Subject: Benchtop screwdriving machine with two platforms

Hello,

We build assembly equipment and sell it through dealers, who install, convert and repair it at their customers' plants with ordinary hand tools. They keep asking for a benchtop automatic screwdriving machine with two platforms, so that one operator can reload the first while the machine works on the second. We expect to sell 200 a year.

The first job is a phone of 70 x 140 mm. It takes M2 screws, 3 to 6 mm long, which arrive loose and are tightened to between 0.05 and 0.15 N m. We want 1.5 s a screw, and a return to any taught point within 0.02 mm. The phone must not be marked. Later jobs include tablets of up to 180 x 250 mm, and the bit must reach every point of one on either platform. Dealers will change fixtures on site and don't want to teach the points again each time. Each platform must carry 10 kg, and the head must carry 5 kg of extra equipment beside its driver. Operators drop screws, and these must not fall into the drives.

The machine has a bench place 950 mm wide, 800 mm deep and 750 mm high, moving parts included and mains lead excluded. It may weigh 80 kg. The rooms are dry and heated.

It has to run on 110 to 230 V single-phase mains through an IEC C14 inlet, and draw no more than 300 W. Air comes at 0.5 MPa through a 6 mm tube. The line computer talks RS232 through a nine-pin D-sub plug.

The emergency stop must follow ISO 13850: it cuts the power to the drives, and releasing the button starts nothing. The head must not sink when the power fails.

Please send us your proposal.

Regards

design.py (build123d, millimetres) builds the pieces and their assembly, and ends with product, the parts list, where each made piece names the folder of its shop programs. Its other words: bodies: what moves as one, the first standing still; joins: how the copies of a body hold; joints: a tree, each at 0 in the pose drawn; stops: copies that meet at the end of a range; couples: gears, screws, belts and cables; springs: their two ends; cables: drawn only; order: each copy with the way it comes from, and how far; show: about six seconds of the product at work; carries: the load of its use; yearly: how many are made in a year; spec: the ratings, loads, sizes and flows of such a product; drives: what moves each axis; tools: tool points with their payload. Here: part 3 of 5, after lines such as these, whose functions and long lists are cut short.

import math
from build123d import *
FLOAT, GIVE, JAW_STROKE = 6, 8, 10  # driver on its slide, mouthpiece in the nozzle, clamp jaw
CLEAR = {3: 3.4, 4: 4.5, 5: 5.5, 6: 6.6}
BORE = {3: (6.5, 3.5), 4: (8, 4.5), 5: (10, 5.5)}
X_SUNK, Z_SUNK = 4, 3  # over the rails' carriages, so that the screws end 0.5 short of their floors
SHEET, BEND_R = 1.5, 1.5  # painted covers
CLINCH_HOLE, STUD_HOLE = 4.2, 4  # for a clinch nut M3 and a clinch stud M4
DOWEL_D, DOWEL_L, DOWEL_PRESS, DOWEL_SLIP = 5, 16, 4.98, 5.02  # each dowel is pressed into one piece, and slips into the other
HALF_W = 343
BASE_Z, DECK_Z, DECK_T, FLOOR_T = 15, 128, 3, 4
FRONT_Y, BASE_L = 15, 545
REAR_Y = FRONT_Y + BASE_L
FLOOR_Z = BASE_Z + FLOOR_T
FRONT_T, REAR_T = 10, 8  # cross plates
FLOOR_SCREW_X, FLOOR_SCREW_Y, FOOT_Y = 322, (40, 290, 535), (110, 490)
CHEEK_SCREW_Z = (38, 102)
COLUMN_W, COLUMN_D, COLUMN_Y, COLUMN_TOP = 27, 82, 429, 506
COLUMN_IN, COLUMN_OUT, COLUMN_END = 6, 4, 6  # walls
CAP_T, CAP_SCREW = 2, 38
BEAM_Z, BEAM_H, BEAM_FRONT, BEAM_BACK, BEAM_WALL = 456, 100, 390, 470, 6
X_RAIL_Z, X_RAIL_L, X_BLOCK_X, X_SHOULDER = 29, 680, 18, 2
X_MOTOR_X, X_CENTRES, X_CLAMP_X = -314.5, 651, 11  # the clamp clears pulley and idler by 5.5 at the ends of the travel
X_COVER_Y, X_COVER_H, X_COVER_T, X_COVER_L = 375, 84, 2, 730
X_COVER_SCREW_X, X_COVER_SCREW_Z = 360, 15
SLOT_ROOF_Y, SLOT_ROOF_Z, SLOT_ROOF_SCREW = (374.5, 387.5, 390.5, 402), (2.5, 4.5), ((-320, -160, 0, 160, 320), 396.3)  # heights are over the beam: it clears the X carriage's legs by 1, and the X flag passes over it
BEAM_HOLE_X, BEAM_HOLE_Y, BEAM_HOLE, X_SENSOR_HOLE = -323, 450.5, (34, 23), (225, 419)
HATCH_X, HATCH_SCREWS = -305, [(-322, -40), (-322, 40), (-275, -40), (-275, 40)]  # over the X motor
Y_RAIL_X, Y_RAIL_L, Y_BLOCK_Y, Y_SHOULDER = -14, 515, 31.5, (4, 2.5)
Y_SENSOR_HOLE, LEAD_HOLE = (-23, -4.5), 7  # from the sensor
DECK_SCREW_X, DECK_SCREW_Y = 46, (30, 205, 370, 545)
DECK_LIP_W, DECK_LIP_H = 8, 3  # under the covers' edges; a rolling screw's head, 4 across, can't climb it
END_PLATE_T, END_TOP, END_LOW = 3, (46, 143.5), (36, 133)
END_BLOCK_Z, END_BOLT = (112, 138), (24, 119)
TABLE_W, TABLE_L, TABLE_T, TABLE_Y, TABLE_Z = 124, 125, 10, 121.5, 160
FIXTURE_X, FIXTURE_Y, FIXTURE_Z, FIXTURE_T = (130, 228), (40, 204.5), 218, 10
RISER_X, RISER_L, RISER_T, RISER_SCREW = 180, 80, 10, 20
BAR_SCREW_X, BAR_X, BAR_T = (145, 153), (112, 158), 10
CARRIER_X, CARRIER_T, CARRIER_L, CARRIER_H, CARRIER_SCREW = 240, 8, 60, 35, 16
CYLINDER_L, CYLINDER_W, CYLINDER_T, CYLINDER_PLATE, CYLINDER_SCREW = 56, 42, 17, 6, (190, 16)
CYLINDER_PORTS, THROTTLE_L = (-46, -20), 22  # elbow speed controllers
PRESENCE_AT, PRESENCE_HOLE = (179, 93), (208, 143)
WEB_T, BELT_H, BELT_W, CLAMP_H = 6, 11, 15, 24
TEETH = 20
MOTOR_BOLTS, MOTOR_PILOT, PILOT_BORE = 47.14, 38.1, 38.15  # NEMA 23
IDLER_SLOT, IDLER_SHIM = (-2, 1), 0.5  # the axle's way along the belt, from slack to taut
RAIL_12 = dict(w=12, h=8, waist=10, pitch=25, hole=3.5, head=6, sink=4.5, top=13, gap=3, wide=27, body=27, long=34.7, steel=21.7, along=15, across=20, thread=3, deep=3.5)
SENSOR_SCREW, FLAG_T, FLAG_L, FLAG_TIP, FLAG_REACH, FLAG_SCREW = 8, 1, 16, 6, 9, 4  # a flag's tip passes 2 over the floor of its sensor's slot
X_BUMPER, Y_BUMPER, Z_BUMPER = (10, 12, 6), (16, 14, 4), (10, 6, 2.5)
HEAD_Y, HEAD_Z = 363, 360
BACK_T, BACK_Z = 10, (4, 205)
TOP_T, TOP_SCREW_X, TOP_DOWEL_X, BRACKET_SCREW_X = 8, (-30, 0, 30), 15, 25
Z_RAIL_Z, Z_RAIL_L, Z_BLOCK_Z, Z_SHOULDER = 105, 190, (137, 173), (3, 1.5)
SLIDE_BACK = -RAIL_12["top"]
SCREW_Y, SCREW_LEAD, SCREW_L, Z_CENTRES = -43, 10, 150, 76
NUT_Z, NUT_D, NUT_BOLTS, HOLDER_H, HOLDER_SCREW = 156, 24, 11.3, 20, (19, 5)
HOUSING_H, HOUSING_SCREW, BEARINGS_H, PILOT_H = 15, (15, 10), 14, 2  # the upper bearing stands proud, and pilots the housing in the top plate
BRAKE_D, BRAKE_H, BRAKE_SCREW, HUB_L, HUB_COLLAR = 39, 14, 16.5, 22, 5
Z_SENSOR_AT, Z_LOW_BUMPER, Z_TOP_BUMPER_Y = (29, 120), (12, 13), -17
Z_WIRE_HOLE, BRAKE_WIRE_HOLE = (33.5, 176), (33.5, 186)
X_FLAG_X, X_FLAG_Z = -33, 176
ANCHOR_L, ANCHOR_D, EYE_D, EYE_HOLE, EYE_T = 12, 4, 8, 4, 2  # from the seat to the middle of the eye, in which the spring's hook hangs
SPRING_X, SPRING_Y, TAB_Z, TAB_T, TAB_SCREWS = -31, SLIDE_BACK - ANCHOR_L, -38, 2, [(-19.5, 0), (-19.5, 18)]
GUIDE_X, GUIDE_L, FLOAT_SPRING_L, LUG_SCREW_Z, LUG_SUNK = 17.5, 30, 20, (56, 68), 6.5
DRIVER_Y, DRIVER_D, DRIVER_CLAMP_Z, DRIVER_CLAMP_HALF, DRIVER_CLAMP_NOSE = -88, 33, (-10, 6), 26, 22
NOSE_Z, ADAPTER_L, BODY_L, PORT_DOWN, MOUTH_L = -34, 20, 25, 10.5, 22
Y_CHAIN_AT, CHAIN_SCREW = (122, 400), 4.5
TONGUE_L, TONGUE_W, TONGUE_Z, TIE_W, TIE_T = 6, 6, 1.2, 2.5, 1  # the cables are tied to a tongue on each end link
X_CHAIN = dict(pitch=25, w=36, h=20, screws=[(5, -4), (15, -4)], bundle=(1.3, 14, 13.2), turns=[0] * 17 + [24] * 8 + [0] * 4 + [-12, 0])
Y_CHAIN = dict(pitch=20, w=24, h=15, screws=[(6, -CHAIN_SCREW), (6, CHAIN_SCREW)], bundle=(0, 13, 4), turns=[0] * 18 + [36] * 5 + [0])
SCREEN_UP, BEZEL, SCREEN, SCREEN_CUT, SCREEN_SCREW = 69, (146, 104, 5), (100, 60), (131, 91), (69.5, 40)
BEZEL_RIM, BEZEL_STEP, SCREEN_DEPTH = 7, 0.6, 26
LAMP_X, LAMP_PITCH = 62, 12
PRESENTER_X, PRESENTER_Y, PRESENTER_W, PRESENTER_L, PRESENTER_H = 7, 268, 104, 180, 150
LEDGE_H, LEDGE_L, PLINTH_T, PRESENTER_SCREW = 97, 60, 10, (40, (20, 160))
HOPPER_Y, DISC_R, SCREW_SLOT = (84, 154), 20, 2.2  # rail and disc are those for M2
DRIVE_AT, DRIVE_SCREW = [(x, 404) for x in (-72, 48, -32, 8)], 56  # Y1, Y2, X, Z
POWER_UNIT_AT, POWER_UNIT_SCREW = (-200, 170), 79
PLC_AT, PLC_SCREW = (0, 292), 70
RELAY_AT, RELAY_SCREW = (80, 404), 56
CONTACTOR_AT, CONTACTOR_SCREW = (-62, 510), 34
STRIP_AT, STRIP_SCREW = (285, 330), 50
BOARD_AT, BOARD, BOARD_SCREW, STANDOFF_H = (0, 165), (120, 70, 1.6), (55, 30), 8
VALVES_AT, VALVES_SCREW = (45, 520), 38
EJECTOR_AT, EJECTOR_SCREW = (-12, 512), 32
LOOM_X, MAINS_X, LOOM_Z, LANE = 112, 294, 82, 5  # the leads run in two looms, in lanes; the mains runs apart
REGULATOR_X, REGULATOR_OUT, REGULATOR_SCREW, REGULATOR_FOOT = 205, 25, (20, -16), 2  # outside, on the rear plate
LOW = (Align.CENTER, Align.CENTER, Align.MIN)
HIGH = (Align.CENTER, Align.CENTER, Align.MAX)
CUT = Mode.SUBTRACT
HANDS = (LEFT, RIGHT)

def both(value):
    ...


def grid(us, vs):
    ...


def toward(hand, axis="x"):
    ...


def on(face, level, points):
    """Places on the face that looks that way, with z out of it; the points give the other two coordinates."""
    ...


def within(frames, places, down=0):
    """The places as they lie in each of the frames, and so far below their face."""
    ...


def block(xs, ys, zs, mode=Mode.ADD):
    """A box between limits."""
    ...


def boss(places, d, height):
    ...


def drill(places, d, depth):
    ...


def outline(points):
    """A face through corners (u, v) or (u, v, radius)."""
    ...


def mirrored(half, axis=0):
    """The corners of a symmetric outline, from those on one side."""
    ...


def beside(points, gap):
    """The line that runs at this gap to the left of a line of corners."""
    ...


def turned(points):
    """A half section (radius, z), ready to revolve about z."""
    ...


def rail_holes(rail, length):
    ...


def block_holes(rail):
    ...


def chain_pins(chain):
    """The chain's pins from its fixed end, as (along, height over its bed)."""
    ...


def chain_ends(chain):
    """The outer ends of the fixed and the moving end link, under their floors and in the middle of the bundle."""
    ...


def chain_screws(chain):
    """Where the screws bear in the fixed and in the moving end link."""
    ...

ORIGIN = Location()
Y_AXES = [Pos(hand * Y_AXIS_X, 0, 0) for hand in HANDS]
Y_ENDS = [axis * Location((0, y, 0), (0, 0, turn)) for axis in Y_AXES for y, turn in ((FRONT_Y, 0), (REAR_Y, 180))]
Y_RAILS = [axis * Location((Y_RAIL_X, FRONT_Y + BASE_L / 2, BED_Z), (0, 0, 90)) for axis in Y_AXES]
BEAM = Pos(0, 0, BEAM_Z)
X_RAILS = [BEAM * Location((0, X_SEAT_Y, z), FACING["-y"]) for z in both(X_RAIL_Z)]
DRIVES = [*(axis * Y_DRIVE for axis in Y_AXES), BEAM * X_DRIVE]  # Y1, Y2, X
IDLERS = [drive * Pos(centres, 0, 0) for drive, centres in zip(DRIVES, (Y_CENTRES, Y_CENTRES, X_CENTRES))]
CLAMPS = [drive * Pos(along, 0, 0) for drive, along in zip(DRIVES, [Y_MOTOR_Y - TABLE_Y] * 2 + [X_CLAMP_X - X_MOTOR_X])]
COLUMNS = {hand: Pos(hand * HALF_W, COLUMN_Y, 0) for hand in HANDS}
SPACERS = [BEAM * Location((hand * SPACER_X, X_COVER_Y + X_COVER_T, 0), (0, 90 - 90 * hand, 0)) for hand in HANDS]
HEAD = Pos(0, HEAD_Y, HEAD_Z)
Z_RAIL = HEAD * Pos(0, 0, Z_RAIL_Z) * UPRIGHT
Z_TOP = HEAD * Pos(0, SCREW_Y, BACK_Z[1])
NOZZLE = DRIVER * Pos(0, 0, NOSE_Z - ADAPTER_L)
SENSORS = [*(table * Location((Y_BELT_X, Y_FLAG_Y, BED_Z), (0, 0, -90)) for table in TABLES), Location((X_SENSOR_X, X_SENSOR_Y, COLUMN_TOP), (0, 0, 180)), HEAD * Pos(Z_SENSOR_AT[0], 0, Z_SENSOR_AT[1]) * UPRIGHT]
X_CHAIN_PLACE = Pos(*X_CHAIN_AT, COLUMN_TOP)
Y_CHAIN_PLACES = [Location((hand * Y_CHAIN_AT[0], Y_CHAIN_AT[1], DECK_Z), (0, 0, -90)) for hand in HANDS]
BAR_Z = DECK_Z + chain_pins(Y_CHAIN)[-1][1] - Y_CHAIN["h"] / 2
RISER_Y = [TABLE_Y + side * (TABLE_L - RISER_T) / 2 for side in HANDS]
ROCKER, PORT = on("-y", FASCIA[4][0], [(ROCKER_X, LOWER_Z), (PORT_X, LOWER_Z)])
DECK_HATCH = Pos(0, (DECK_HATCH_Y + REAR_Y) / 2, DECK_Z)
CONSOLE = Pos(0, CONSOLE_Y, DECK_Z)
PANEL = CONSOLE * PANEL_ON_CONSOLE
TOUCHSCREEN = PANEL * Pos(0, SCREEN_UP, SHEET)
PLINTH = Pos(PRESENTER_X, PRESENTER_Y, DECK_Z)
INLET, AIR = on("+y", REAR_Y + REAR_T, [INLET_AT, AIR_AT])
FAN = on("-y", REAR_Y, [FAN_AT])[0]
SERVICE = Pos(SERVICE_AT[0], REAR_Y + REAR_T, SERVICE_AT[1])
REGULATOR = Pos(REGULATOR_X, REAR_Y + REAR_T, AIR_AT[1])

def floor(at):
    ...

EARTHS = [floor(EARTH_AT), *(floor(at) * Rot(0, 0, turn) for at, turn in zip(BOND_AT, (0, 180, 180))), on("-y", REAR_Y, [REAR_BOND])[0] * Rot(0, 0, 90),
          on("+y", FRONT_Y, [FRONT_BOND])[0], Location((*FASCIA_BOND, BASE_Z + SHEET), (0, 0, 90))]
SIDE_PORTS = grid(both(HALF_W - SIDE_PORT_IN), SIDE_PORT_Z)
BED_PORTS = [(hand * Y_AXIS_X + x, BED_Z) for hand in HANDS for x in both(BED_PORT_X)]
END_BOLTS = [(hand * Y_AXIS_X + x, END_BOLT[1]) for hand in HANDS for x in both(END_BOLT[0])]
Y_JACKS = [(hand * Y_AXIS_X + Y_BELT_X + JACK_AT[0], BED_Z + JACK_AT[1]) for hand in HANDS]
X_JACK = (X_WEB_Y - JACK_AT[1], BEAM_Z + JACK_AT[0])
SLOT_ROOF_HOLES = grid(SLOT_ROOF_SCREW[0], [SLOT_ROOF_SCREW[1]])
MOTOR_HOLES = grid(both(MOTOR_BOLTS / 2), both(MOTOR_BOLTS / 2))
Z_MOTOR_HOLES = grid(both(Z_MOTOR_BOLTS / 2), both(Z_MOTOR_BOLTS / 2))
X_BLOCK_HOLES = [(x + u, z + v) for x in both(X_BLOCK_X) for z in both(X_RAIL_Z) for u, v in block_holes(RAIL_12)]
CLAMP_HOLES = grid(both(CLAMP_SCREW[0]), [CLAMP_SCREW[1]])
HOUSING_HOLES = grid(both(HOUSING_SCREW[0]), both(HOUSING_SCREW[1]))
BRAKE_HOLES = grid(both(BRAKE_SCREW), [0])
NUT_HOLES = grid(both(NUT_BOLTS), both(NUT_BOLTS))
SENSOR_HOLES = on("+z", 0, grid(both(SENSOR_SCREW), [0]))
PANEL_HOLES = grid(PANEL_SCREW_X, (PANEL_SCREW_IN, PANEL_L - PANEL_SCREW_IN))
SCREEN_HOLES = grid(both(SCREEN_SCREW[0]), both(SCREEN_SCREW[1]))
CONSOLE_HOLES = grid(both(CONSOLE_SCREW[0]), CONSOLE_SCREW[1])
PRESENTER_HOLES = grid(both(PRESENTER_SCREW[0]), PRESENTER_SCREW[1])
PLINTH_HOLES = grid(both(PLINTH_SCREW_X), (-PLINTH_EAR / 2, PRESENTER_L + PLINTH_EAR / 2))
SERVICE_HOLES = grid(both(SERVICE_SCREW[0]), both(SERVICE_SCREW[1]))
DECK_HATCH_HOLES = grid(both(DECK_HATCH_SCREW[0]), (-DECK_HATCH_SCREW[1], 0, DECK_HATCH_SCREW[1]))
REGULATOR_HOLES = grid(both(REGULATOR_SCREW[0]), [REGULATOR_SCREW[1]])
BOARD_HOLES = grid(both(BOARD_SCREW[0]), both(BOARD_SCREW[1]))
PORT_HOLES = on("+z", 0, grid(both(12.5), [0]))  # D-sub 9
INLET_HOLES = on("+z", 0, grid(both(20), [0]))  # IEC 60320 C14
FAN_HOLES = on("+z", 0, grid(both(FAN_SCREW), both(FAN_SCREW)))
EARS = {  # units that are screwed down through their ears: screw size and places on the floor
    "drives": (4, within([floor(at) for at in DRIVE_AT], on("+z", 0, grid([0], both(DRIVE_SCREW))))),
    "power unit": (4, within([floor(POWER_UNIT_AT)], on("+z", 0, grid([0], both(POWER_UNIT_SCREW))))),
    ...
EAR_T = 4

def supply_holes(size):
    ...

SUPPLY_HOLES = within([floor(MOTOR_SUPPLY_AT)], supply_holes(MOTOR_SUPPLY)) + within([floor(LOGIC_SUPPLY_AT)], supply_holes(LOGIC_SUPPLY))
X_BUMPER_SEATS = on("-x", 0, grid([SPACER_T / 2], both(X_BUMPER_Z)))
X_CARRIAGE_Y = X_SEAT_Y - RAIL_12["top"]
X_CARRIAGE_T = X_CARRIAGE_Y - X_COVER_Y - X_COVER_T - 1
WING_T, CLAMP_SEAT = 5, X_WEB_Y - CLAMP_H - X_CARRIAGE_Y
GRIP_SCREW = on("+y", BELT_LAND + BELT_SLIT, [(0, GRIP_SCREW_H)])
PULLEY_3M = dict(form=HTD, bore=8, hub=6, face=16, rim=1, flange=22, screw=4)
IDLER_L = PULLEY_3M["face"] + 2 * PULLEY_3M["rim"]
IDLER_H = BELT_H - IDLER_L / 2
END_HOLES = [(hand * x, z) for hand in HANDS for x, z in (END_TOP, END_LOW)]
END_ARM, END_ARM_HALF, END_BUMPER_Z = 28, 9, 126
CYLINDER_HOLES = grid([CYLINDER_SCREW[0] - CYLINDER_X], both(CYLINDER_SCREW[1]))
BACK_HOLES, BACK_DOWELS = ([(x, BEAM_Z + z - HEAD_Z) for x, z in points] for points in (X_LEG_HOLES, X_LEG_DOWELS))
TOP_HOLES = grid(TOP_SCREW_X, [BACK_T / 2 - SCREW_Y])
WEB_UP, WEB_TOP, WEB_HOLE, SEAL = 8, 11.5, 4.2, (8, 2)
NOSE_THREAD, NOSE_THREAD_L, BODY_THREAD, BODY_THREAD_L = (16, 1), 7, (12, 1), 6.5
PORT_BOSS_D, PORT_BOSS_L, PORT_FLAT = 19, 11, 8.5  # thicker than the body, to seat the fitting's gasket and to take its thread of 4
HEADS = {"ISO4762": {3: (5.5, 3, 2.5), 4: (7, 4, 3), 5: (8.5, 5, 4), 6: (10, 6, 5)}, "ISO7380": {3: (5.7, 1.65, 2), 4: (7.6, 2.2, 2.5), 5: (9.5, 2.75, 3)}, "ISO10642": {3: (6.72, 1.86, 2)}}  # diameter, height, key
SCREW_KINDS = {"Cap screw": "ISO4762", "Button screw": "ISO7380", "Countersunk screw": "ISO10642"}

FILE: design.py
def make_screw(name):
    kind, size = name.split(" M")
    standard, (d, length) = SCREW_KINDS[kind], map(int, size.split("x"))
    head, high, key = HEADS[standard][d]
    r, top = d / 2, 0 if standard == "ISO10642" else high
    shape = {
        "ISO4762": [(r, 0), (head / 2, 0), (head / 2, 0.9 * high), (head / 2 - 0.1 * high, high)],
        "ISO7380": [(r, 0), (head / 2, 0), (head / 2, 0.35 * high, 0.3 * high), (0.75 * key, high)],
        "ISO10642": [(r, -high), (head / 2, 0)],
    }[standard]
    with BuildPart() as screw:
        revolve(turned([(0, -length), (0.8 * r, -length), (r, 0.2 * r - length), *shape, (0, top)]), Axis.Z)
        with BuildSketch(Plane.XY.offset(top)):
            RegularPolygon(key / 2, 6, major_radius=False)
        extrude(amount=-0.55 * high, mode=CUT)
    return screw.part


def make_ring(outer, inner, height):
    """Washers, sleeves and bearing rings."""
    with BuildPart() as ring:
        Cylinder(outer / 2, height, align=LOW)
        Cylinder(inner / 2, height, align=LOW, mode=CUT)
    return ring.part


def make_nut(d, flats, height):
    with BuildPart() as nut:
        with BuildSketch():
            RegularPolygon(flats / 2, 6, major_radius=False)
            Circle(d / 2, mode=CUT)
        extrude(amount=height)
    return nut.part


def make_clinch_nut():
    with BuildPart() as nut:
        revolve(turned([(1.5, -0.9), (CLINCH_HOLE / 2, -0.9), (CLINCH_HOLE / 2, 0), (3.15, 0), (3.15, 1.5), (1.5, 1.5)]), Axis.Z)
    return nut.part


def make_clinch_stud():
    """Its head is pressed flush into the sheet."""
    with BuildPart() as stud:
        Cylinder(STUD_HOLE / 2, 10, align=LOW)
        chamfer(stud.edges().group_by(Axis.Z)[-1], 0.45)
    return stud.part


def make_set_screw(d, length):
    with BuildPart() as screw:
        revolve(turned([(0, -length), (d / 4, -length), (d / 2, d / 4 - length), (d / 2, 0), (0, 0)]), Axis.Z)
        with BuildSketch():
            RegularPolygon(d / 4, 6, major_radius=False)
        extrude(amount=-d / 2, mode=CUT)
    return screw.part


def make_dowel():
    with BuildPart() as pin:
        Cylinder(DOWEL_D / 2, DOWEL_L, align=LOW)
        chamfer(pin.edges().filter_by(GeomType.CIRCLE), 0.4)
    return pin.part


def make_hexagon_post(flats, height, stud):
    """M3 outside below and M3 inside above: board standoffs and the D-sub's jack posts."""
    with BuildPart() as post:
        with BuildSketch():
            RegularPolygon(flats / 2, 6, major_radius=False)
        extrude(amount=height)
        Cylinder(1.5, stud, align=HIGH)
        drill(on("+z", height, [(0, 0)]), 3, height - 1)
    return post.part


def make_shoulder_screw():
    with BuildPart() as screw:
        revolve(turned([(0, -GUIDE_L - 5), (1.5, -GUIDE_L - 5), (1.5, -GUIDE_L), (1.99, -GUIDE_L), (1.99, 0), (3.5, 0), (3.5, 3), (0, 3)]), Axis.Z)
        with BuildSketch(Plane.XY.offset(3)):
            RegularPolygon(1, 6, major_radius=False)
        extrude(amount=-1.8, mode=CUT)
    return screw.part


def make_spring_anchor():
    with BuildPart() as anchor:
        revolve(turned([(0, -6), (ANCHOR_D / 2, -6), (ANCHOR_D / 2, ANCHOR_L - 3), (0, ANCHOR_L - 3)]), Axis.Z)
        with BuildSketch():
            RegularPolygon(3.5, 6, major_radius=False)
        extrude(amount=3)
        with BuildSketch(Plane.YZ), Locations((0, ANCHOR_L)):
            Circle(EYE_D / 2)
            Circle(EYE_HOLE / 2, mode=CUT)
        extrude(amount=EYE_T / 2, both=True)
    return anchor.part


def rail_section(rail, play):
    w, waist, h = rail["w"] / 2 + play, rail["waist"] / 2 + play, rail["h"]
    return Plane.YZ * outline(mirrored([(w, -play), (w, 0.45 * h), (waist, 0.58 * h), (waist, 0.68 * h), (w, 0.8 * h), (w, h + play)]))


def make_rail(rail, length):
    with BuildPart() as bar:
        extrude(rail_section(rail, 0), amount=length / 2, both=True)
        places = on("+z", rail["h"], grid(rail_holes(rail, length), [0]))
        drill(places, rail["hole"], rail["h"])
        drill(places, rail["head"], rail["sink"])
    return bar.part


def make_rail_block(rail):
    top = rail["top"]
    with BuildPart() as runner:
        block(both(rail["steel"] / 2), both(rail["body"] / 2), (rail["gap"], top))
        block(both(rail["steel"] / 2), both(rail["wide"] / 2), (top - rail["deep"], top))
        block(both(rail["long"] / 2), both(rail["body"] / 2 - 0.4), (rail["gap"], top - 0.5))  # end caps with wipers
        extrude(rail_section(rail, 0.15), amount=rail["long"], both=True, mode=CUT)
        drill(on("+z", top, block_holes(rail)), rail["thread"], rail["deep"])
    return runner.part


NEMA_23 = dict(side=56.4, long=56, corner=4, pilot=MOTOR_PILOT, boss=1.6, shaft=8, reach=21)
NEMA_17 = dict(side=42.3, long=40, corner=4.5, pilot=22, boss=2, shaft=5, reach=24)
MOTOR_FLANGE = 5


def make_stepper(motor):
    half, corner, long = motor["side"] / 2, motor["corner"], motor["long"]
    with BuildPart() as stator:
        with BuildSketch() as square:
            Rectangle(2 * half, 2 * half)
            chamfer(square.vertices(), corner)
        extrude(amount=-long)
        boss([ORIGIN], motor["pilot"], motor["boss"])
        drill([Pos(0, 0, motor["boss"])], motor["shaft"] + 0.1, long - 4)
        block(both(8), (-half - 6, -half), (2 - long, 11 - long))  # the leads' socket
        if motor is NEMA_23:
            drill(on("+z", 0, MOTOR_HOLES), 5.1, MOTOR_FLANGE)
            for x, y in MOTOR_HOLES:  # room for the screws' heads
                block((0.79 * x, 1.3 * x), (0.79 * y, 1.3 * y), (-long, -MOTOR_FLANGE), CUT)
        else:
            drill(on("+z", 0, Z_MOTOR_HOLES), 3, 4.5)
    return stator.part


def make_stepper_shaft(motor):
    r, reach = motor["shaft"] / 2, motor["reach"]
    with BuildPart() as shaft:
        boss([Pos(0, 0, 7 - motor["long"])], 2 * r, motor["long"] - 7 + reach)
        block((r - 0.5, r), both(r), (3, reach), CUT)
    return shaft.part


PULLEY_H = IDLER_H - PULLEY_3M["hub"]


def flanged_wheel(pulley):
    """Twenty teeth between two flanges."""
    form, face, rim = (pulley[k] for k in ("form", "face", "rim"))
    land = TEETH * form["pitch"] / (2 * math.pi) - form["land"] - 0.01
    with BuildPart() as wheel:
        with BuildSketch(Plane.XY.offset(rim)):
            Circle(land)
            with PolarLocations(land - 0.22 * form["depth"], TEETH):
                Circle(form["pitch"] / 3, mode=CUT)
        extrude(amount=face)
        boss([ORIGIN, Pos(0, 0, rim + face)], pulley["flange"], rim)
    return wheel.part


def make_pulley(pulley):
    hub, teeth = pulley["hub"], flanged_wheel(pulley)
    with BuildPart() as wheel:
        boss([ORIGIN], 15.8, hub)
        add(Pos(0, 0, hub) * teeth)
        drill(on("-z", 0, [(0, 0)]), pulley["bore"], hub + pulley["face"] + 2 * pulley["rim"])
        drill(on("+x", 8, [(0, hub / 2)]), pulley["screw"], 8)
    return wheel.part


IDLER_CORE = 7.2  # its bearings' inner rings and their spacer


def make_idler():
    teeth = flanged_wheel(PULLEY_3M)
    with BuildPart() as idler:
        add(teeth)
        drill(on("-z", 0, [(0, 0)]), IDLER_CORE + 0.2, IDLER_L)
    return idler.part


def make_belt(form, centres, width):
    """An endless belt round two equal pulleys, at the origin and at x = centres."""
    r = TEETH * form["pitch"] / (2 * math.pi)

    def point(s, inward):
        s %= 2 * (centres + math.pi * r)
        back, s = divmod(s, centres + math.pi * r)
        angle = max(0, s - centres) / r
        x, y = min(s, centres) + (r - inward) * math.sin(angle), (r - inward) * math.cos(angle)
        return (centres - x, -y) if back else (x, y)

    tooth = [(-form["root"], 0), (-form["tip"], form["depth"]), (form["tip"], form["depth"]), (form["root"], 0)]
    count = round(2 * centres / form["pitch"]) + TEETH
    with BuildPart() as belt:
        with BuildSketch():
            with Locations((centres / 2, 0)):
                SlotCenterToCenter(centres, 2 * (r + form["back"]))
            add(Face(Wire.make_polygon([point(k * form["pitch"] + s, form["land"] + deep) for k in range(count) for s, deep in tooth][::-1])), mode=CUT)
        extrude(amount=width / 2, both=True)
    return belt.part


JOURNAL_L = HUB_L + BEARINGS_H + 6
SCREW_END = JOURNAL_L + 16


def make_ball_screw():
    """The origin is the shoulder under the brake's hub; hub and pulley each have a flat."""
    with BuildPart() as screw:
        revolve(turned([(0, -SCREW_L), (5.5, -SCREW_L), (6, 0.5 - SCREW_L), (6, 0), (4, 0), (4, JOURNAL_L), (2.5, JOURNAL_L), (2.5, SCREW_END), (0, SCREW_END)]), Axis.Z)
        block((2, 3), both(3), (JOURNAL_L + 1, SCREW_END), CUT)
        block(both(4), (-4, -3.5), (0.5, HUB_COLLAR + 1), CUT)
    return screw.part


def make_brake():
    """Springs shut it, and its coil opens it; the origin is on its mounting face."""
    with BuildPart() as brake:
        Cylinder(BRAKE_D / 2, BRAKE_H, align=HIGH)
        drill([ORIGIN], 12.2, BRAKE_H)
        drill(on("+z", 0, BRAKE_HOLES), CLEAR[3], BRAKE_H)
    return brake.part


HUB_SCREW = on("-y", -7, [(0, HUB_COLLAR / 2)])


def make_brake_hub():
    """Drives the brake's disc; it also spaces the bearings from the screw's shoulder."""
    with BuildPart() as hub:
        boss([ORIGIN], 14, HUB_COLLAR - 0.5)
        boss([ORIGIN], 12, HUB_L)
        drill(on("-z", 0, [(0, 0)]), 8, HUB_L)
        drill(HUB_SCREW, 3, 7)
    return hub.part


NUT_FLANGE = 10


def make_ball_nut():
    with BuildPart() as nut:
        boss([ORIGIN], 40, NUT_FLANGE)
        block(both(20), both(15), (0, NUT_FLANGE), Mode.INTERSECT)
        Cylinder(NUT_D / 2, 30, align=HIGH)
        drill(on("+z", NUT_FLANGE, NUT_HOLES), CLEAR[4], NUT_FLANGE)
        drill(on("+z", NUT_FLANGE, [(0, 0)]), 12.4, 40)
    return nut.part


def make_bumper(d, height, seat):
    with BuildPart() as bumper:
        revolve(turned([(1.6, 0), (d / 2, 0), (d / 2, height, 1), (3, height), (3, seat), (1.6, seat)]), Axis.Z)
    return bumper.part


def make_bit_seal():
    """A lip seal; its rim is squeezed in its seat, and its lip by the bit."""
    r, h = SEAL[0] / 2 + 0.05, SEAL[1]
    with BuildPart() as seal:
        revolve(turned([(2.3, 0), (r, 0), (r, h), (r - 0.8, h), (r - 0.8, 0.7), (2.7, 0.7), (2.5, h - 0.2), (1.9, h - 0.5)]), Axis.Z)
    return seal.part


FOOT_SEAT = 6


def make_foot():
    with BuildPart() as foot:
        revolve(turned([(2.65, 0), (15, 0), (12.5, BASE_Z, 2), (5.5, BASE_Z), (5.5, FOOT_SEAT), (2.65, FOOT_SEAT)]), Axis.Z)
    return foot.part


def make_grommet(hole, sheet, wall):
    r, rim = hole / 2, 0.75 * wall
    with BuildPart() as grommet:
        revolve(turned([(r - wall, rim), (r + wall, rim, wall / 2), (r + wall, 0), (r, 0), (r, -sheet), (r + 0.6, -sheet), (r - 0.4, -sheet - 2), (r - wall, -sheet - 2)]), Axis.Z)
    return grommet.part


def make_bushing(way, corner, wall):
    """Lines a way for the harness: through the base side and the column's inner wall, and through the beam's top."""
    (w, h), end = way, -wall
    with BuildPart() as grommet:
        for grow, top, low in ((0, 0, end), (1.5, 1.5, 0), (0.6, end, end - 1)):
            with BuildSketch(Plane.XY.offset(low)):
                RectangleRounded(h + 2 * grow, w + 2 * grow, corner + grow)
                RectangleRounded(h - 2, w - 2, corner - 1, mode=CUT)
            extrude(amount=top - low)
    return grommet.part


def make_home_sensor():
    """The flag passes along x."""
    with BuildPart() as sensor:
        block(both(12), both(4), (0, 2))
        block(both(3.5), both(6.5), (0, 12))
        block(both(4), both(2.5), (4, 12), CUT)
        drill(within([Pos(0, 0, 2)], SENSOR_HOLES), 3.2, 2)
    return sensor.part


def make_chain(chain):
    """Links with side plates, pins and cross bars; each end link is open above its screws."""
    pins, half, high = [(u, v) for u, v in chain_pins(chain)], chain["w"] / 2, chain["h"] / 2

    def link(k, low, top, short):
        (a, b), (c, d) = ([Vector(*p) for p in beside(pins, gap)[k:k + 2]] for gap in (low, top))
        way = (b - a).normalized() * short
        return Plane.XZ * outline([tuple(p)[:2] for p in (a + way, b - way, d - way, c + way)])

    last = len(pins) - 2
    bars = [link(k, -high, 2 - high, 2 * (k > 0)) for k in range(last)] + [link(k, high - 2, high, 2 * (k < last)) for k in range(1, last + 1)]
    with BuildPart() as band:
        for side in HANDS:
            extrude(Pos(0, side * (half - 0.8), 0) * (Plane.XZ * outline(beside(pins, -high) + beside(pins, high)[::-1])), amount=2.2, dir=(0, -side, 0))
            extrude([Pos(0, side * (half - 0.8), 0) * link(k, -high, high, 0.8) for k in range(last + 1)], amount=0.8, dir=(0, side, 0))
            drill(on(toward(side, "y"), side * half, pins[1:-1]), 0.35 * chain["h"], 0.8)
        extrude([Pos(0, 3 - half, 0) * bar for bar in bars], amount=2 * half - 6, dir=(0, 1, 0))
        with Locations(*[end * Pos(1 - TONGUE_L / 2, 0, TONGUE_Z) for end in chain_ends(chain)]):
            Box(TONGUE_L + 2, TONGUE_W, high - chain["bundle"][2] / 2 - TONGUE_Z, align=LOW)
            with Locations((-TONGUE_L / 2 - 0.25, 0)):  # its lip keeps the tie on
                Box(1.5, TONGUE_W, TIE_T, align=HIGH)
        for places in chain_screws(chain):
            drill(places, CLEAR[3], 2)
    return band.part


def make_cylinder_body():
    """A twin-rod air cylinder; the origin is on its rod end."""
    with BuildPart() as body:
        with BuildSketch(Plane.YZ):
            RectangleRounded(CYLINDER_W, CYLINDER_T, 1.5)
        extrude(amount=-CYLINDER_L)
        drill(on("+x", 0, grid(both(9), [0])), 6.1, CYLINDER_L - 6)
        drill(on("+z", CYLINDER_T / 2, CYLINDER_HOLES), 4, CYLINDER_T)
        ports = on("-y", -CYLINDER_W / 2, grid(CYLINDER_PORTS, [0]))  # speed controllers, and their needles
        boss(ports, 9, THROTTLE_L - 7)
        boss(ports, 5, THROTTLE_L)
    return body.part


def make_cylinder_rods():
    with BuildPart() as rods:
        block((JAW_STROKE, JAW_STROKE + CYLINDER_PLATE), both(CYLINDER_W / 2 - 0.5), both(CYLINDER_T / 2 - 0.5))
        boss(on("-x", JAW_STROKE, grid(both(9), [0])), 6, CYLINDER_L - 8)
        drill(on("+x", JAW_STROKE + CYLINDER_PLATE, grid(both(CARRIER_SCREW), [0])), 3, CYLINDER_PLATE)
    return rods.part


PRESENCE_H = 5


def make_presence_sensor():
    with BuildPart() as sensor:
        with BuildSketch():
            RectangleRounded(9, 22, 1)
        extrude(amount=PRESENCE_H)
        drill(on("+z", PRESENCE_H, [(0, 0)]), 3.2, PRESENCE_H)
        block(both(3), (5, 9), (PRESENCE_H - 0.3, PRESENCE_H), CUT)  # the window through which it looks up at the phone
    return sensor.part


def make_lamp():
    with BuildPart() as lamp:
        revolve(turned([(0, 0), (2, 0), (2, 1.2, 1), (0, 1.2)]), Axis.Z)
    return lamp.part


DRIVER_TOP, RELIEF_TOP, TORQUE_NUT_Z = 161, 186, -10


def make_driver():
    r = DRIVER_D / 2
    with BuildPart() as driver:
        revolve(turned([(5.1, TORQUE_NUT_Z), (r, TORQUE_NUT_Z), (r, 86), (r + 2, 88, 1), (r + 2, 142, 15), (13, DRIVER_TOP, 3), (0, DRIVER_TOP), (0, 20), (5.1, 20)]), Axis.Z)
        drill(on("-y", -r - 2, [(0, 104), (0, 132)]), 4, 1.5)  # the shell's screws
    return driver.part


NOSE_D, NOSE_COLLAR, NOSE_L = 19, 2, 5.5

def make_driver_nose():
    """The gear case's fixed nose: it stands out of the torque nut, with the thread for the nozzle."""
    nose = NOSE_THREAD[0] / 2
    with BuildPart() as spigot:
        revolve(turned([(5.1, NOSE_Z - NOSE_L), (nose, NOSE_Z - NOSE_L), (nose, NOSE_Z), (NOSE_D / 2, NOSE_Z), (NOSE_D / 2, TORQUE_NUT_Z), (5.1, TORQUE_NUT_Z)]), Axis.Z)
    return spigot.part


def make_torque_nut():
    """Sets the clutch; it turns on the nose, clear of the nozzle."""
    low = NOSE_Z + NOSE_COLLAR
    with BuildPart() as nut:
        revolve(turned([(NOSE_D / 2, low), (12.5, low), (14, low + 2), (14, TORQUE_NUT_Z - 0.5), (NOSE_D / 2, TORQUE_NUT_Z - 0.5)]), Axis.Z)
        with Locations((0, 0, low + 3)):
            with PolarLocations(14.4, 18):
                Cylinder(1, 15, align=LOW, mode=CUT)
    return nut.part


def make_driver_relief():
    with BuildPart() as relief:
        revolve(turned([(0, 0), (8, 0), (8, 6), (6.5, 7), (4.5, RELIEF_TOP - DRIVER_TOP), (0, RELIEF_TOP - DRIVER_TOP)]), Axis.Z)
    return relief.part


BIT_TOP, BIT_TIP = -15, NOSE_Z - ADAPTER_L - BODY_L - MOUTH_L + 2.5


def make_driver_spindle():
    with BuildPart() as spindle:
        boss([Pos(0, 0, NOSE_Z - 7)], 10, 26 - NOSE_Z)
        drill(on("-z", NOSE_Z - 7, [(0, 0)]), 4, BIT_TOP - NOSE_Z + 7)  # HIOS H4 bit socket
    return spindle.part


def make_bit():
    with BuildPart() as bit:
        revolve(turned([(0, BIT_TIP), (0.3, BIT_TIP), (1, BIT_TIP + 1.5), (1, -66), (2, -64), (2, BIT_TOP), (0, BIT_TOP)]), Axis.Z)
        for x, y in grid(HANDS, HANDS):  # the cross point
            block((0.2 * x, 2 * x), (0.2 * y, 2 * y), (BIT_TIP, BIT_TIP + 2.5), CUT)
    return bit.part


FITTING_L, FITTING_STUD = 15, 4


def make_fitting():
    with BuildPart() as fitting:
        revolve(turned([(1.2, -FITTING_STUD), (2.5, -FITTING_STUD), (2.5, 0), (4, 0), (4, 1), (5, 2), (5, 12), (4, 12), (4, 13.5), (5, 13.5), (5, FITTING_L), (3.05, FITTING_L), (3.05, 4), (1.2, 4)]), Axis.Z)
        with BuildSketch(Plane.XY.offset(2)):
            RegularPolygon(5, 6, major_radius=False)
        extrude(amount=5)
        drill([Pos(0, 0, 7)], 6.1, 3)
        drill([Pos(0, 0, 7)], 2.4, 7)
    return fitting.part


FERRITE_L, FERRITE_D = 35, 19


def make_ferrite():
    r = FERRITE_D / 2
    with BuildPart() as ferrite:
        revolve(turned([(3.5, 0), (r, 0, 3), (r, FERRITE_L, 3), (3.5, FERRITE_L)]), Axis.Z)
    return ferrite.part


def make_cable_tie(chain):
    """Round the bundle and an end link's tongue; the origin is the link's end."""
    _, w, h = chain["bundle"]
    top = (chain["h"] + h) / 2
    with BuildPart() as tie:
        with BuildSketch(Plane.YZ.offset(-TONGUE_L / 2)):
            with Locations((0, (top + TONGUE_Z) / 2)):
                RectangleRounded(w + 2 * TIE_T, top - TONGUE_Z + 2 * TIE_T, 2 + TIE_T)
                RectangleRounded(w, top - TONGUE_Z, 2, mode=CUT)
        extrude(amount=TIE_W / 2, both=True)
        block((-TONGUE_L / 2 - 2, -TONGUE_L / 2 + 2), both(2), (top, top + 4))
    return tie.part


BUTTON_DEPTH = 26


def make_metal_button():
    with BuildPart() as button:
        revolve(turned([(0, -BUTTON_DEPTH), (8, -BUTTON_DEPTH), (8, -14), (9.5, -14), (9.5, 0), (11, 0), (11, 0.6), (9, 2), (7.5, 2), (7.5, 1), (7.2, 1), (7.2, 2.3, 0.5), (0, 2.3)]), Axis.Z)
    return button.part


def make_deck_button():
    with BuildPart() as button:
        revolve(turned([(0, -22), (7, -22), (7, -12), (8, -12), (8, 0), (10.5, 0), (10.5, 2.5), (9, 3), (9, 8, 3), (0, 8)]), Axis.Z)
    return button.part


def make_stop_collar():
    with BuildPart() as collar:
        revolve(turned([(0, -14), (11, -14), (11, 0), (14.5, 0), (14.5, 10, 1), (11, 11), (11, 16), (0, 16)]), Axis.Z)
    return collar.part


def make_stop_head():
    with BuildPart() as head:
        revolve(turned([(0, 16), (18, 16), (19.5, 18, 1), (19.5, 25, 3), (13, 27, 10), (0, 27.5)]), Axis.Z)
        with Locations((0, 0, 17)):
            with PolarLocations(20.3, 16):
                Cylinder(1.3, 12, align=LOW, mode=CUT)
    return head.part


STOP_DEPTH = 42


def make_stop_contacts():
    """Two break contacts on the fixing ring."""
    with BuildPart() as contacts:
        Cylinder(14.5, 13, align=HIGH)
        block(both(15), both(11), (-STOP_DEPTH, -13))
        drill([ORIGIN], 22, 13)
    return contacts.part


ROCKER_DEPTH, TAB_L, ROCKER_TABS = 20, 9, (7, 5)  # four blade tabs 6.3 x 0.8


def make_rocker_body():
    with BuildPart() as body:
        with BuildSketch():
            RectangleRounded(31, 25, 1.5)
        extrude(amount=3)
        block(both(14.2), both(10.9), (-ROCKER_DEPTH, 0))
        extrude(Plane.XZ * outline(mirrored([(14.7, -SHEET), (14.2, -SHEET - 6)])), amount=4, both=True)  # barbs
        for hand in HANDS:
            block((hand * 12, hand * 13.2), both(11), (-12, -0.5), CUT)
        block(both(11), both(8), (1, 3), CUT)
        with Locations(*[(x, y, -ROCKER_DEPTH) for x, y in grid(both(ROCKER_TABS[0]), both(ROCKER_TABS[1]))]):
            Box(0.8, 6.3, TAB_L, align=HIGH)
    return body.part


def make_rocker():
    with BuildPart() as rocker:
        extrude(Plane.XZ * outline([(-11, 1), (11, 1), (11, 7), (0, 4.5, 20), (-11, 3.5)]), amount=8, both=True)
    return rocker.part


def d_shell(grow):
    return outline(mirrored([(8.6 + grow, 4.2 + grow, 2), (7.2 + grow, -4.2 - grow, 2)]))


PORT_FLANGE, POST_H, PLUG_L = 1, 6, 29


def make_port():
    with BuildPart() as socket:
        with BuildSketch():
            RectangleRounded(31, 12.5, 1)
        extrude(amount=PORT_FLANGE)
        extrude(d_shell(0), amount=7)
        extrude(d_shell(0.4), amount=-10)
        drill(within([Pos(0, 0, PORT_FLANGE)], PORT_HOLES), 3.1, PORT_FLANGE)
    return socket.part


def make_plug():
    """A D-sub plug in its hood; the origin is on the jack posts."""
    with BuildPart() as plug:
        extrude(Plane.XZ * outline(mirrored([(16, 0), (16, 6), (9.5, 6), (9.5, 20, 2), (5.5, 23), (5.5, PLUG_L, 1)])), amount=8, both=True)
        extrude(d_shell(0.7), amount=-5)
        extrude(d_shell(0.05), amount=-5, mode=CUT)
        for side in HANDS:  # guards round the screws
            block(both(16), (side * 4, side * 8), (6, 15))
        drill(within([Pos(0, 0, 6)], PORT_HOLES), 3.2, 6)
    return plug.part


def make_light_guide():
    """The touchscreen's three lamps."""
    with BuildPart() as guide:
        block((LAMP_X - 2, LAMP_X + 2), both(LAMP_PITCH + 2), (1, 2))
        boss(on("+z", 2, grid([LAMP_X], (-LAMP_PITCH, 0, LAMP_PITCH))), 4, BEZEL[2] - 1.5)
    return guide.part


def make_bezel():
    (w, h, t), lamps = BEZEL, make_light_guide()
    with BuildPart() as bezel:
        with BuildSketch():
            RectangleRounded(w, h, 4)
        extrude(amount=t - BEZEL_STEP)
        chamfer(bezel.edges().group_by(Axis.Z)[-1], 1.2)
        with BuildSketch():  # the face stands a little above its rim
            RectangleRounded(w - 2 * BEZEL_RIM, h - 2 * BEZEL_RIM, 3)
        extrude(amount=t)
        with BuildSketch():
            RectangleRounded(SCREEN_CUT[0] - 1, SCREEN_CUT[1] - 1, 2)
        extrude(amount=-SCREEN_DEPTH)
        with BuildSketch(Plane.XY.offset(t)):
            Rectangle(SCREEN[0] + 6, SCREEN[1] + 6)
        extrude(amount=-2, taper=50, mode=CUT)
        drill(on("-z", 0, SCREEN_HOLES), 3, 4)
        add(lamps, mode=CUT)
    return bezel.part


def make_screen():
    with BuildPart() as glass:
        Box(*SCREEN, 0.6, align=LOW)
    return glass.part


PICK = (-PRESENTER_X, HEAD_Y + DRIVER_Y - PRESENTER_Y)  # on the bit's line


def make_presenter():
    """The origin is under the middle of its front face."""
    half = PRESENTER_W / 2
    with BuildPart() as case:
        extrude(Plane.YZ * outline([(0, 0), (PRESENTER_L, 0), (PRESENTER_L, PRESENTER_H, 2), (LEDGE_L, PRESENTER_H, 16), (LEDGE_L, LEDGE_H, 2), (0, LEDGE_H, 9)]), amount=half, both=True)
        extrude(Plane.XZ.offset(-HOPPER_Y[0]) * outline(mirrored([(half - 4, PRESENTER_H), (half - 4, 100), (20, 70)])), amount=HOPPER_Y[1] - HOPPER_Y[0], dir=(0, 1, 0), mode=CUT)
        block((PICK[0] - 32, PICK[0] + 34), (0, 52), (LEDGE_H - 7, LEDGE_H + 2), CUT)  # the escapement's bed
        block([PICK[0] + x for x in both(5)], (0, 8), (30, LEDGE_H), CUT)
        drill(on("-z", 0, PRESENTER_HOLES), 4, 10)
        boss([Pos(7 - half, 32, LEDGE_H)], 4, 1)  # lamp
        x, front = PICK[0], HOPPER_Y[0]  # the screws hang between two strips, and a brush sweeps off those that lie across them
        block((x - 3, x + 3), HOPPER_Y, (70, LEDGE_H + 2))
        block((x - SCREW_SLOT / 2, x + SCREW_SLOT / 2), HOPPER_Y, (LEDGE_H - 10, LEDGE_H + 2), CUT)
        block((x - 3, x + 3), (front, front + 30), (124, 132))
        block((x - 1.5, x + 1.5), (front + 6, front + 30), (LEDGE_H + 5, 124))
    return case.part


def make_presenter_lid():
    with BuildPart() as lid:
        with BuildSketch():
            with Locations((0, sum(HOPPER_Y) / 2)):
                RectangleRounded(PRESENTER_W - 3, HOPPER_Y[1] - HOPPER_Y[0] + 6, 2)
        extrude(amount=2)
    return lid.part


def make_escapement():
    """The notched disc that turns one screw to the pick point, and its outlet block."""
    x, y = PICK[0], PICK[1] + DISC_R
    with BuildPart() as disc:
        block((x - 32, x + 34), (2, 52), (LEDGE_H - 7, LEDGE_H - 2))
        boss([Pos(x, y, LEDGE_H - 2)], 2 * DISC_R + 3, 4)
        boss([Pos(x, y, LEDGE_H + 2)], 12, 3)
        with Locations((x, y, LEDGE_H + 2)):
            with PolarLocations(DISC_R + 1, 4):
                Box(2 + SCREW_SLOT, SCREW_SLOT, 9, align=HIGH, mode=CUT)
        for side in HANDS:  # the pick point's light barrier
            block((x + side * 15, x + side * 26), (2, 9), (LEDGE_H - 2, LEDGE_H + 3))
        block((x - 8, x + 20), (48, 52), (LEDGE_H - 2, LEDGE_H + 14))
        block((x - 8, x + 20), (52, LEDGE_L), (LEDGE_H + 2, LEDGE_H + 14))
    return disc.part


def make_presenter_switch():
    with BuildPart() as switch:
        extrude(Plane.YZ * outline([(-10, 0), (10, 0), (10, 4), (0, 2.5), (-10, 2)]), amount=6.5, both=True)
    return switch.part


def ears(places, size):
    """A unit's fixing ears."""
    with Locations(*places):
        Box(12, 12, EAR_T, align=LOW)
    drill(within([Pos(0, 0, EAR_T)], places), CLEAR[size], EAR_T)


DRIVE_H = 76


def make_step_drive():
    """It stands on edge, with its plugs upward."""
    with BuildPart() as drive:
        block(both(17), both(DRIVE_SCREW - 5), (0, DRIVE_H - 10))
        with Locations((-14, 0, 8)):  # heat sink
            with GridLocations(1, 8, 1, 12):
                Box(6, 4, DRIVE_H, align=LOW, mode=CUT)
        for ys in ((-40, -2), (8, 46)):  # keyed plugs for the signals, and for motor and supply
            block((-6, 14), ys, (DRIVE_H - 10, DRIVE_H))
        ears(on("+z", 0, grid([0], both(DRIVE_SCREW))), 4)
    return drive.part


def make_supply(size):
    w, long, high = size
    with BuildPart() as supply:
        Box(w, long, high, align=LOW)
        block(both(w / 2), (long / 2 - 17, long / 2), (16, high), CUT)  # the terminals' step
        with Locations((0, -8, high)):
            with GridLocations(1, 10, 1, int(long / 14)):
                Box(w - 24, 4, 1, align=HIGH, mode=CUT)
        drill(supply_holes(size), 4, 5)
    return supply.part


def make_power_unit():
    with BuildPart() as unit:
        with BuildSketch():
            RectangleRounded(71, 2 * POWER_UNIT_SCREW - 11, 3)
        extrude(amount=40)
        ears(on("+z", 0, grid([0], both(POWER_UNIT_SCREW))), 4)
    return unit.part


PLC_H, PLC_STEP = 70, 46


def make_plc():
    with BuildPart() as plc:
        block(both(PLC_SCREW - 5), both(45), (0, PLC_STEP))
        block(both(PLC_SCREW - 5), both(27), (PLC_STEP, PLC_H))
        with Locations((0, 0, PLC_STEP)):  # two rows of terminals
            with GridLocations(7.6, 74, 16, 2):
                Box(5.6, 8, 3, align=HIGH, mode=CUT)
        ears(on("+z", 0, grid(both(PLC_SCREW), [0])), 4)
    return plc.part


RELAY_STEP, CONTACTOR_STEP = 46, 42  # the terminals' heights


def make_relay():
    with BuildPart() as relay:
        block(both(9), both(RELAY_SCREW - 5), (0, RELAY_STEP))
        block(both(9), both(28), (RELAY_STEP, 90))
        ears(on("+z", 0, grid([0], both(RELAY_SCREW))), 4)
    return relay.part


def make_contactor():
    with BuildPart() as contactor:
        block(both(22.5), both(CONTACTOR_SCREW - 5), (0, CONTACTOR_STEP))
        block(both(22.5), both(15), (CONTACTOR_STEP, 57))
        ears(on("+z", 0, grid([0], both(CONTACTOR_SCREW))), 4)
    return contactor.part


def make_harness_clip():
    """A loop on a stalk; the origin is on its screw."""
    level, (w, h) = LOOM_Z - FLOOR_Z, (5 * LANE + 1, 4 * LANE + 1)
    with BuildPart() as clip:
        with BuildSketch(Plane.XZ.offset(5)):
            with Locations((0, level)):
                RectangleRounded(w + 4, h + 4, 4)
            Rectangle(12, level, align=(Align.CENTER, Align.MIN))
            with Locations((0, level)):
                RectangleRounded(w, h, 2, mode=CUT)
        extrude(amount=6)
        ears([ORIGIN], 4)
    return clip.part


def make_terminal_strip():
    with BuildPart() as strip:
        block(both(15), both(STRIP_SCREW - 5), (0, 18))
        with Locations((0, 0, 18)):
            with GridLocations(1, 11, 1, 8):
                Box(30, 9, 6, align=HIGH, mode=CUT)
        ears(on("+z", 0, grid([0], both(STRIP_SCREW))), 4)
    return strip.part


VALVE_PITCH, VALVE_H = 20, 46


def make_valves():
    """The outer valves have two outlets each; the middle one, for the ejector, has one."""
    with BuildPart() as valves:
        block(both(VALVES_SCREW - 5), both(25), (0, 18))
        for x in (-VALVE_PITCH, 0, VALVE_PITCH):
            block((x - 9, x + 9), both(25), (18, VALVE_H - 8))
            block((x - 8, x + 8), (-50, -25), (20, VALVE_H - 6))  # coil
            boss(on("+z", VALVE_H - 8, grid([x], both(9) if x else [-9])), 10, 8)
        ears(on("+z", 0, grid(both(VALVES_SCREW), [0])), 4)
    return valves.part


def make_ejector():
    with BuildPart() as ejector:
        block(both(10), both(EJECTOR_SCREW - 5), (0, 28))
        block(both(10), both(9), (28, 44))  # vacuum switch
        boss(on("+z", 28, grid([0], both(19))), 11, 8)
        ears(on("+z", 0, grid([0], both(EJECTOR_SCREW))), 4)
    return ejector.part


REGULATOR_HALF = 24  # over its two push-in fittings


def make_regulator():
    """It hangs on its bracket, bowl down; the origin is on the wall, level with its ports."""
    out = REGULATOR_OUT
    with BuildPart() as regulator:
        block(both(REGULATOR_SCREW[0] + 6), (0, REGULATOR_FOOT), (REGULATOR_SCREW[1] - 6, 12))
        block(both(12.5), (REGULATOR_FOOT, out + 12.5), both(12))
        boss(on("+z", 12, [(0, out)]), 20, 35)  # knob
        boss(on("-z", -12, [(0, out)]), 22, 36)  # bowl
        boss(on("-z", -12, [(0, out)]), 8, 46)  # drain cock
        boss(on("+y", out + 12.5, [(0, 0)]), 26, 14)  # gauge
        boss(on("+x", -REGULATOR_HALF, [(out, 0)]), 10, 2 * REGULATOR_HALF)
        drill(on("+y", REGULATOR_FOOT, REGULATOR_HOLES), CLEAR[4], REGULATOR_FOOT)
    return regulator.part


INLET_DEPTH = 40


def make_inlet():
    with BuildPart() as inlet:
        with BuildSketch():
            RectangleRounded(50, 36, 6)
        extrude(amount=2)
        with BuildSketch():
            RectangleRounded(27, 31, 3)
        extrude(amount=-INLET_DEPTH)
        extrude(Pos(0, 5, 2) * outline(mirrored([(12, -8, 1), (12, 4), (7.5, 8)])), amount=-17, mode=CUT)
        for x, y in ((-7, 3), (7, 3), (0, 7)):
            block((x - 1, x + 1), (y - 2, y + 2), (-15, -1))
        drill(within([Pos(0, 0, 2)], INLET_HOLES), CLEAR[3], 2)
    return inlet.part


FAN_T = 15


def make_fan():
    with BuildPart() as fan:
        with BuildSketch():
            RectangleRounded(60, 60, 4)
            Circle(28.5, mode=CUT)
            Circle(12)
            with PolarLocations(20, 7):
                Rectangle(18, 6, rotation=12)
        extrude(amount=FAN_T)
        drill(within([Pos(0, 0, FAN_T)], FAN_HOLES), CLEAR[4], FAN_T)
    return fan.part


def make_air_inlet():
    with BuildPart() as union:
        with BuildSketch():
            RegularPolygon(8.5, 6, major_radius=False)
        extrude(amount=6)
        Cylinder(7, 20, align=HIGH)
        drill([Pos(0, 0, 6)], 6.1, 26)
    return union.part


TAG_T, WASHER_T = 0.8, 0.5


def make_earth_tag():
    with BuildPart() as tag:
        with BuildSketch():
            Circle(4.5)
            with Locations((0, 9)):
                Rectangle(4.5, 12)
            Circle(2.15, mode=CUT)
        extrude(amount=TAG_T)
    return tag.part


# ---------------------------------------------------------------- fastenings: name, then screw and places
# Screws on rails, motors, bumpers and moving bodies, the set screws, the jack screws, the lock nut and the spring anchors are set with medium threadlocker.

Y_SIDES, SIDES = (1, 2), ("left", "right")  # on the belt drives' pieces, 3 is X
RUNNERS = {"Y": [rail * Pos(TABLE_Y + y - FRONT_Y - BASE_L / 2, 0, 0) for rail in Y_RAILS for y in both(Y_BLOCK_Y)],
           "X": [rail * Pos(x, 0, 0) for rail in X_RAILS for x in both(X_BLOCK_X)],
           "Z": [Z_RAIL * Pos(z - Z_RAIL_Z, 0, 0) for z in Z_BLOCK_Z]}
END_BLOCKS = [end * Pos(0, 0, END_BLOCK_Z[0]) for end in Y_ENDS]
Y_BUMPERS, X_BUMPERS = within(Y_ENDS, on("+y", END_ARM, [(0, END_BUMPER_Z)])), within(SPACERS, X_BUMPER_SEATS)
Z_BUMPERS = within([HEAD], on("-z", BACK_Z[1], [(0, Z_TOP_BUMPER_Y)]) + on("-y", 0, [Z_LOW_BUMPER]))
FEET = on("-z", BASE_Z, grid(both(FLOOR_SCREW_X), FOOT_Y))
STANDOFFS = within([floor(BOARD_AT)], on("+z", 0, BOARD_HOLES))
RISERS = [Location((hand * RISER_X, y, TABLE_Z), (0, 0, 90 - 90 * hand)) for hand in HANDS for y in RISER_Y]
BAR_Y = RISER_Y[0] - (RISER_T + BAR_T) / 2
BARS = [Location((hand * Y_CHAIN_AT[0], BAR_Y, BAR_Z - BAR_T / 2), (0, 90 - 90 * hand, 0)) for hand in HANDS]
FITTING = NOZZLE * on("-x", -PORT_FLAT, [(0, -PORT_DOWN)])[0]
ANCHORS = within([HEAD], on("-z", BACK_Z[1], [(SPRING_X, SPRING_Y)]) + on("-y", SLIDE_BACK, [(SPRING_X, TAB_Z)]))
LEAD_BOW, LEAD_ARCH = Vector(-118, 295, 611), Vector(0, HEAD_Y + DRIVER_Y, 602)  # the driver's lead bows out to the front left: its slack for the stroke
FERRITE = Location(Plane(LEAD_BOW, z_dir=LEAD_ARCH - LEAD_BOW)) * Pos(0, 0, 26)  # clipped to the lead alone, it goes up and down with the driver
LEAD_WAYS = [*within(SENSORS[:2], [Pos(*Y_SENSOR_HOLE)]), Pos(*X_SENSOR_HOLE, COLUMN_TOP)]
LEAD_PLUGS = [Location(Plane((hand * 118, 150, 178), z_dir=(hand * (PRESENCE_HOLE[0] - 118), PRESENCE_HOLE[1] - 150, 0))) * Pos(0, 0, 32) for hand in HANDS]  # in the phone sensors' leads, under the fixture plates
LONG_WAYS = [*on("+z", FIXTURE_Z, grid(both(PRESENCE_HOLE[0]), [PRESENCE_HOLE[1]])), *within([HEAD], on("-y", 0, [Z_WIRE_HOLE, BRAKE_WIRE_HOLE]))]
CLINCHES = within([PANEL], on("-z", -SHEET, PANEL_HOLES)) + [place * Rot(180, 0, 0) for place in within([X_CHAIN_PLACE], chain_screws(X_CHAIN)[1], 2 + SHEET)]


def rail_screws(frames, rail, length):
    return within(frames, on("+z", rail["h"] - rail["sink"], grid(rail_holes(rail, length), [0])))


def sunk(size):
    return BORE[size][1]


FASTENINGS = {
    "front plate": ("Cap screw M6x20", on("-y", FRONT_Y - FRONT_T, SIDE_PORTS + BED_PORTS)),
    "rear plate": ("Cap screw M6x20", on("+y", REAR_Y + REAR_T, SIDE_PORTS + BED_PORTS)),
    "front end blocks": ("Cap screw M4x20", on("-y", FRONT_Y - FRONT_T, END_BOLTS)),
    "rear end blocks": ("Cap screw M4x16", on("+y", REAR_Y + REAR_T, END_BOLTS)),
    "Y jacks": ("Cap screw M4x45", on("-y", FRONT_Y - FRONT_T, Y_JACKS)),
    "X jack": ("Cap screw M4x20", on("+x", HALF_W + COLUMN_IN, [X_JACK])),
    "floor": ("Button screw M5x10", on("-z", BASE_Z, grid(both(FLOOR_SCREW_X), FLOOR_SCREW_Y))),
    "feet": ("Cap screw M5x16", within(FEET, [ORIGIN], -FOOT_SEAT)),
    **{unit: ("Button screw M4x8", within(places, [ORIGIN], -EAR_T)) for unit, (_, places) in EARS.items()},
    "supplies": ("Button screw M4x8", within(SUPPLY_HOLES, [ORIGIN], -FLOOR_T)),
    "board": ("Button screw M3x6", within(STANDOFFS, [ORIGIN], -STANDOFF_H - BOARD[2])),
    **{name: ("Button screw M4x6", within(places, [ORIGIN], -TAG_T - WASHER_T)) for name, places in (("earth", EARTHS[:4]), ("rear earth", EARTHS[4:5]), ("front earth", EARTHS[5:6]))},
    "service hatch": ("Button screw M3x6", within([SERVICE], on("+y", SHEET, SERVICE_HOLES))),
    "inlet": ("Button screw M3x8", within([INLET], INLET_HOLES, -2)),
    "regulator": ("Button screw M4x8", within([REGULATOR], on("+y", REGULATOR_FOOT, REGULATOR_HOLES))),
    "fan": ("Cap screw M4x20", within([FAN], FAN_HOLES, -FAN_T)),
    "fascia": ("Button screw M4x8", [place for hand in HANDS for place in on(toward(hand), hand * HALF_W, grid([FRONT_Y - FRONT_T / 2], CHEEK_SCREW_Z))]),
    "plug": ("Button screw M3x10", within([PORT], PORT_HOLES, -PORT_FLANGE - POST_H - 6)),
    "decks": ("Countersunk screw M3x12", within(Y_AXES, on("+z", DECK_Z + DECK_LIP_H, grid(both(DECK_SCREW_X), DECK_SCREW_Y)))),
    "deck hatch": ("Countersunk screw M3x8", within([DECK_HATCH], on("+z", 0, DECK_HATCH_HOLES))),
    "slot roof": ("Countersunk screw M3x8", within([BEAM], on("+z", BEAM_H / 2 + SLOT_ROOF_Z[1], SLOT_ROOF_HOLES))),
    "presenter": ("Cap screw M4x12", within([PLINTH], on("-z", 0, PRESENTER_HOLES), sunk(4))),
    "plinth": ("Cap screw M3x14", within([PLINTH], on("+z", PLINTH_T + 0.8, PLINTH_HOLES))),
    "console": ("Button screw M3x5", within([CONSOLE], on("+z", SHEET, CONSOLE_HOLES))),
    "touchscreen": ("Button screw M3x5", within([TOUCHSCREEN], on("-z", -SHEET, SCREEN_HOLES))),
    "panel": ("Button screw M3x5", within([PANEL], on("+z", SHEET, PANEL_HOLES))),
    "caps": ("Button screw M3x8", [COLUMNS[hand] * place for hand in HANDS for place in on("+z", COLUMN_TOP + CAP_T, grid([hand * COLUMN_W / 2], both(CAP_SCREW)))]),
    "hatch": ("Button screw M3x6", within([BEAM], on("+y", BEAM_BACK + SHEET, HATCH_SCREWS))),
    "X rails": ("Cap screw M3x10", rail_screws(X_RAILS, RAIL_12, X_RAIL_L)),
    "X cover": ("Button screw M4x20", within([BEAM], on("-y", X_COVER_Y, grid(both(X_COVER_SCREW_X), both(X_COVER_SCREW_Z))))),
    "X carriage": ("Cap screw M3x10", within([BEAM], on("-y", X_CARRIAGE_Y - X_CARRIAGE_T, [p for p in X_BLOCK_HOLES if abs(p[1]) < X_RAIL_Z]), X_SUNK)),
    "X wings": ("Countersunk screw M3x8", within([BEAM], on("-y", X_CARRIAGE_Y - WING_T, [p for p in X_BLOCK_HOLES if abs(p[1]) > X_RAIL_Z]))),
    "clamp 3": ("Countersunk screw M3x12", within([BEAM], on("-y", X_CARRIAGE_Y - X_CARRIAGE_T, [(X_CLAMP_X + u, v) for u, v in CLAMP_HOLES]))),
    **{f"motor {n}": ("Cap screw M5x10", within([drive], on("-z", -WEB_T - MOTOR_FLANGE, MOTOR_HOLES))) for n, drive in enumerate(DRIVES, 1)},
    **{f"axle {n}": ("Button screw M5x35", [idler * Pos(0, 0, IDLER_H + IDLER_L + IDLER_SHIM)]) for n, idler in enumerate(IDLERS, 1)},
    **{f"belt plate {n}": ("Button screw M3x10", within([clamp], GRIP_SCREW)) for n, clamp in enumerate(CLAMPS, 1)},
    **{f"sensor {n}": ("Button screw M3x6", within([sensor], SENSOR_HOLES, -2)) for n, sensor in enumerate(SENSORS, 1)},
    **{f"Y bumper {n}": ("Button screw M3x10", [bumper * Pos(0, 0, Y_BUMPER[2])]) for n, bumper in enumerate(Y_BUMPERS, 1)},
    **{f"X bumper {n}": ("Button screw M3x12", [bumper * Pos(0, 0, X_BUMPER[2])]) for n, bumper in enumerate(X_BUMPERS, 1)},
    **{f"Z bumper {n}": ("Button screw M3x8", [bumper * Pos(0, 0, Z_BUMPER[2])]) for n, bumper in enumerate(Z_BUMPERS, 1)},
    "Y end plates": ("Button screw M3x10", within(Y_ENDS, on("-y", -END_PLATE_T, END_HOLES))),
    "Y chains": ("Button screw M3x5", within(Y_CHAIN_PLACES, chain_screws(Y_CHAIN)[0])),
    "X chain": ("Button screw M3x8", within([X_CHAIN_PLACE], chain_screws(X_CHAIN)[0])),
    "X chain end": ("Button screw M3x5", within([X_CHAIN_PLACE], chain_screws(X_CHAIN)[1])),
    "back plate": ("Cap screw M4x12", within([HEAD], on("-y", 0, BACK_HOLES), sunk(4))),
    "X flag": ("Button screw M3x6", within([HEAD], on("+y", BACK_T + FLAG_T, grid([X_FLAG_X + x for x in both(FLAG_SCREW)], [X_FLAG_Z])))),
    "Z rail": ("Cap screw M3x10", rail_screws([Z_RAIL], RAIL_12, Z_RAIL_L)),
    "top plate": ("Cap screw M4x10", within([Z_TOP], on("+z", TOP_T, TOP_HOLES), sunk(4))),
    "housing": ("Cap screw M4x12", within([Z_TOP], on("+z", TOP_T, HOUSING_HOLES), sunk(4))),
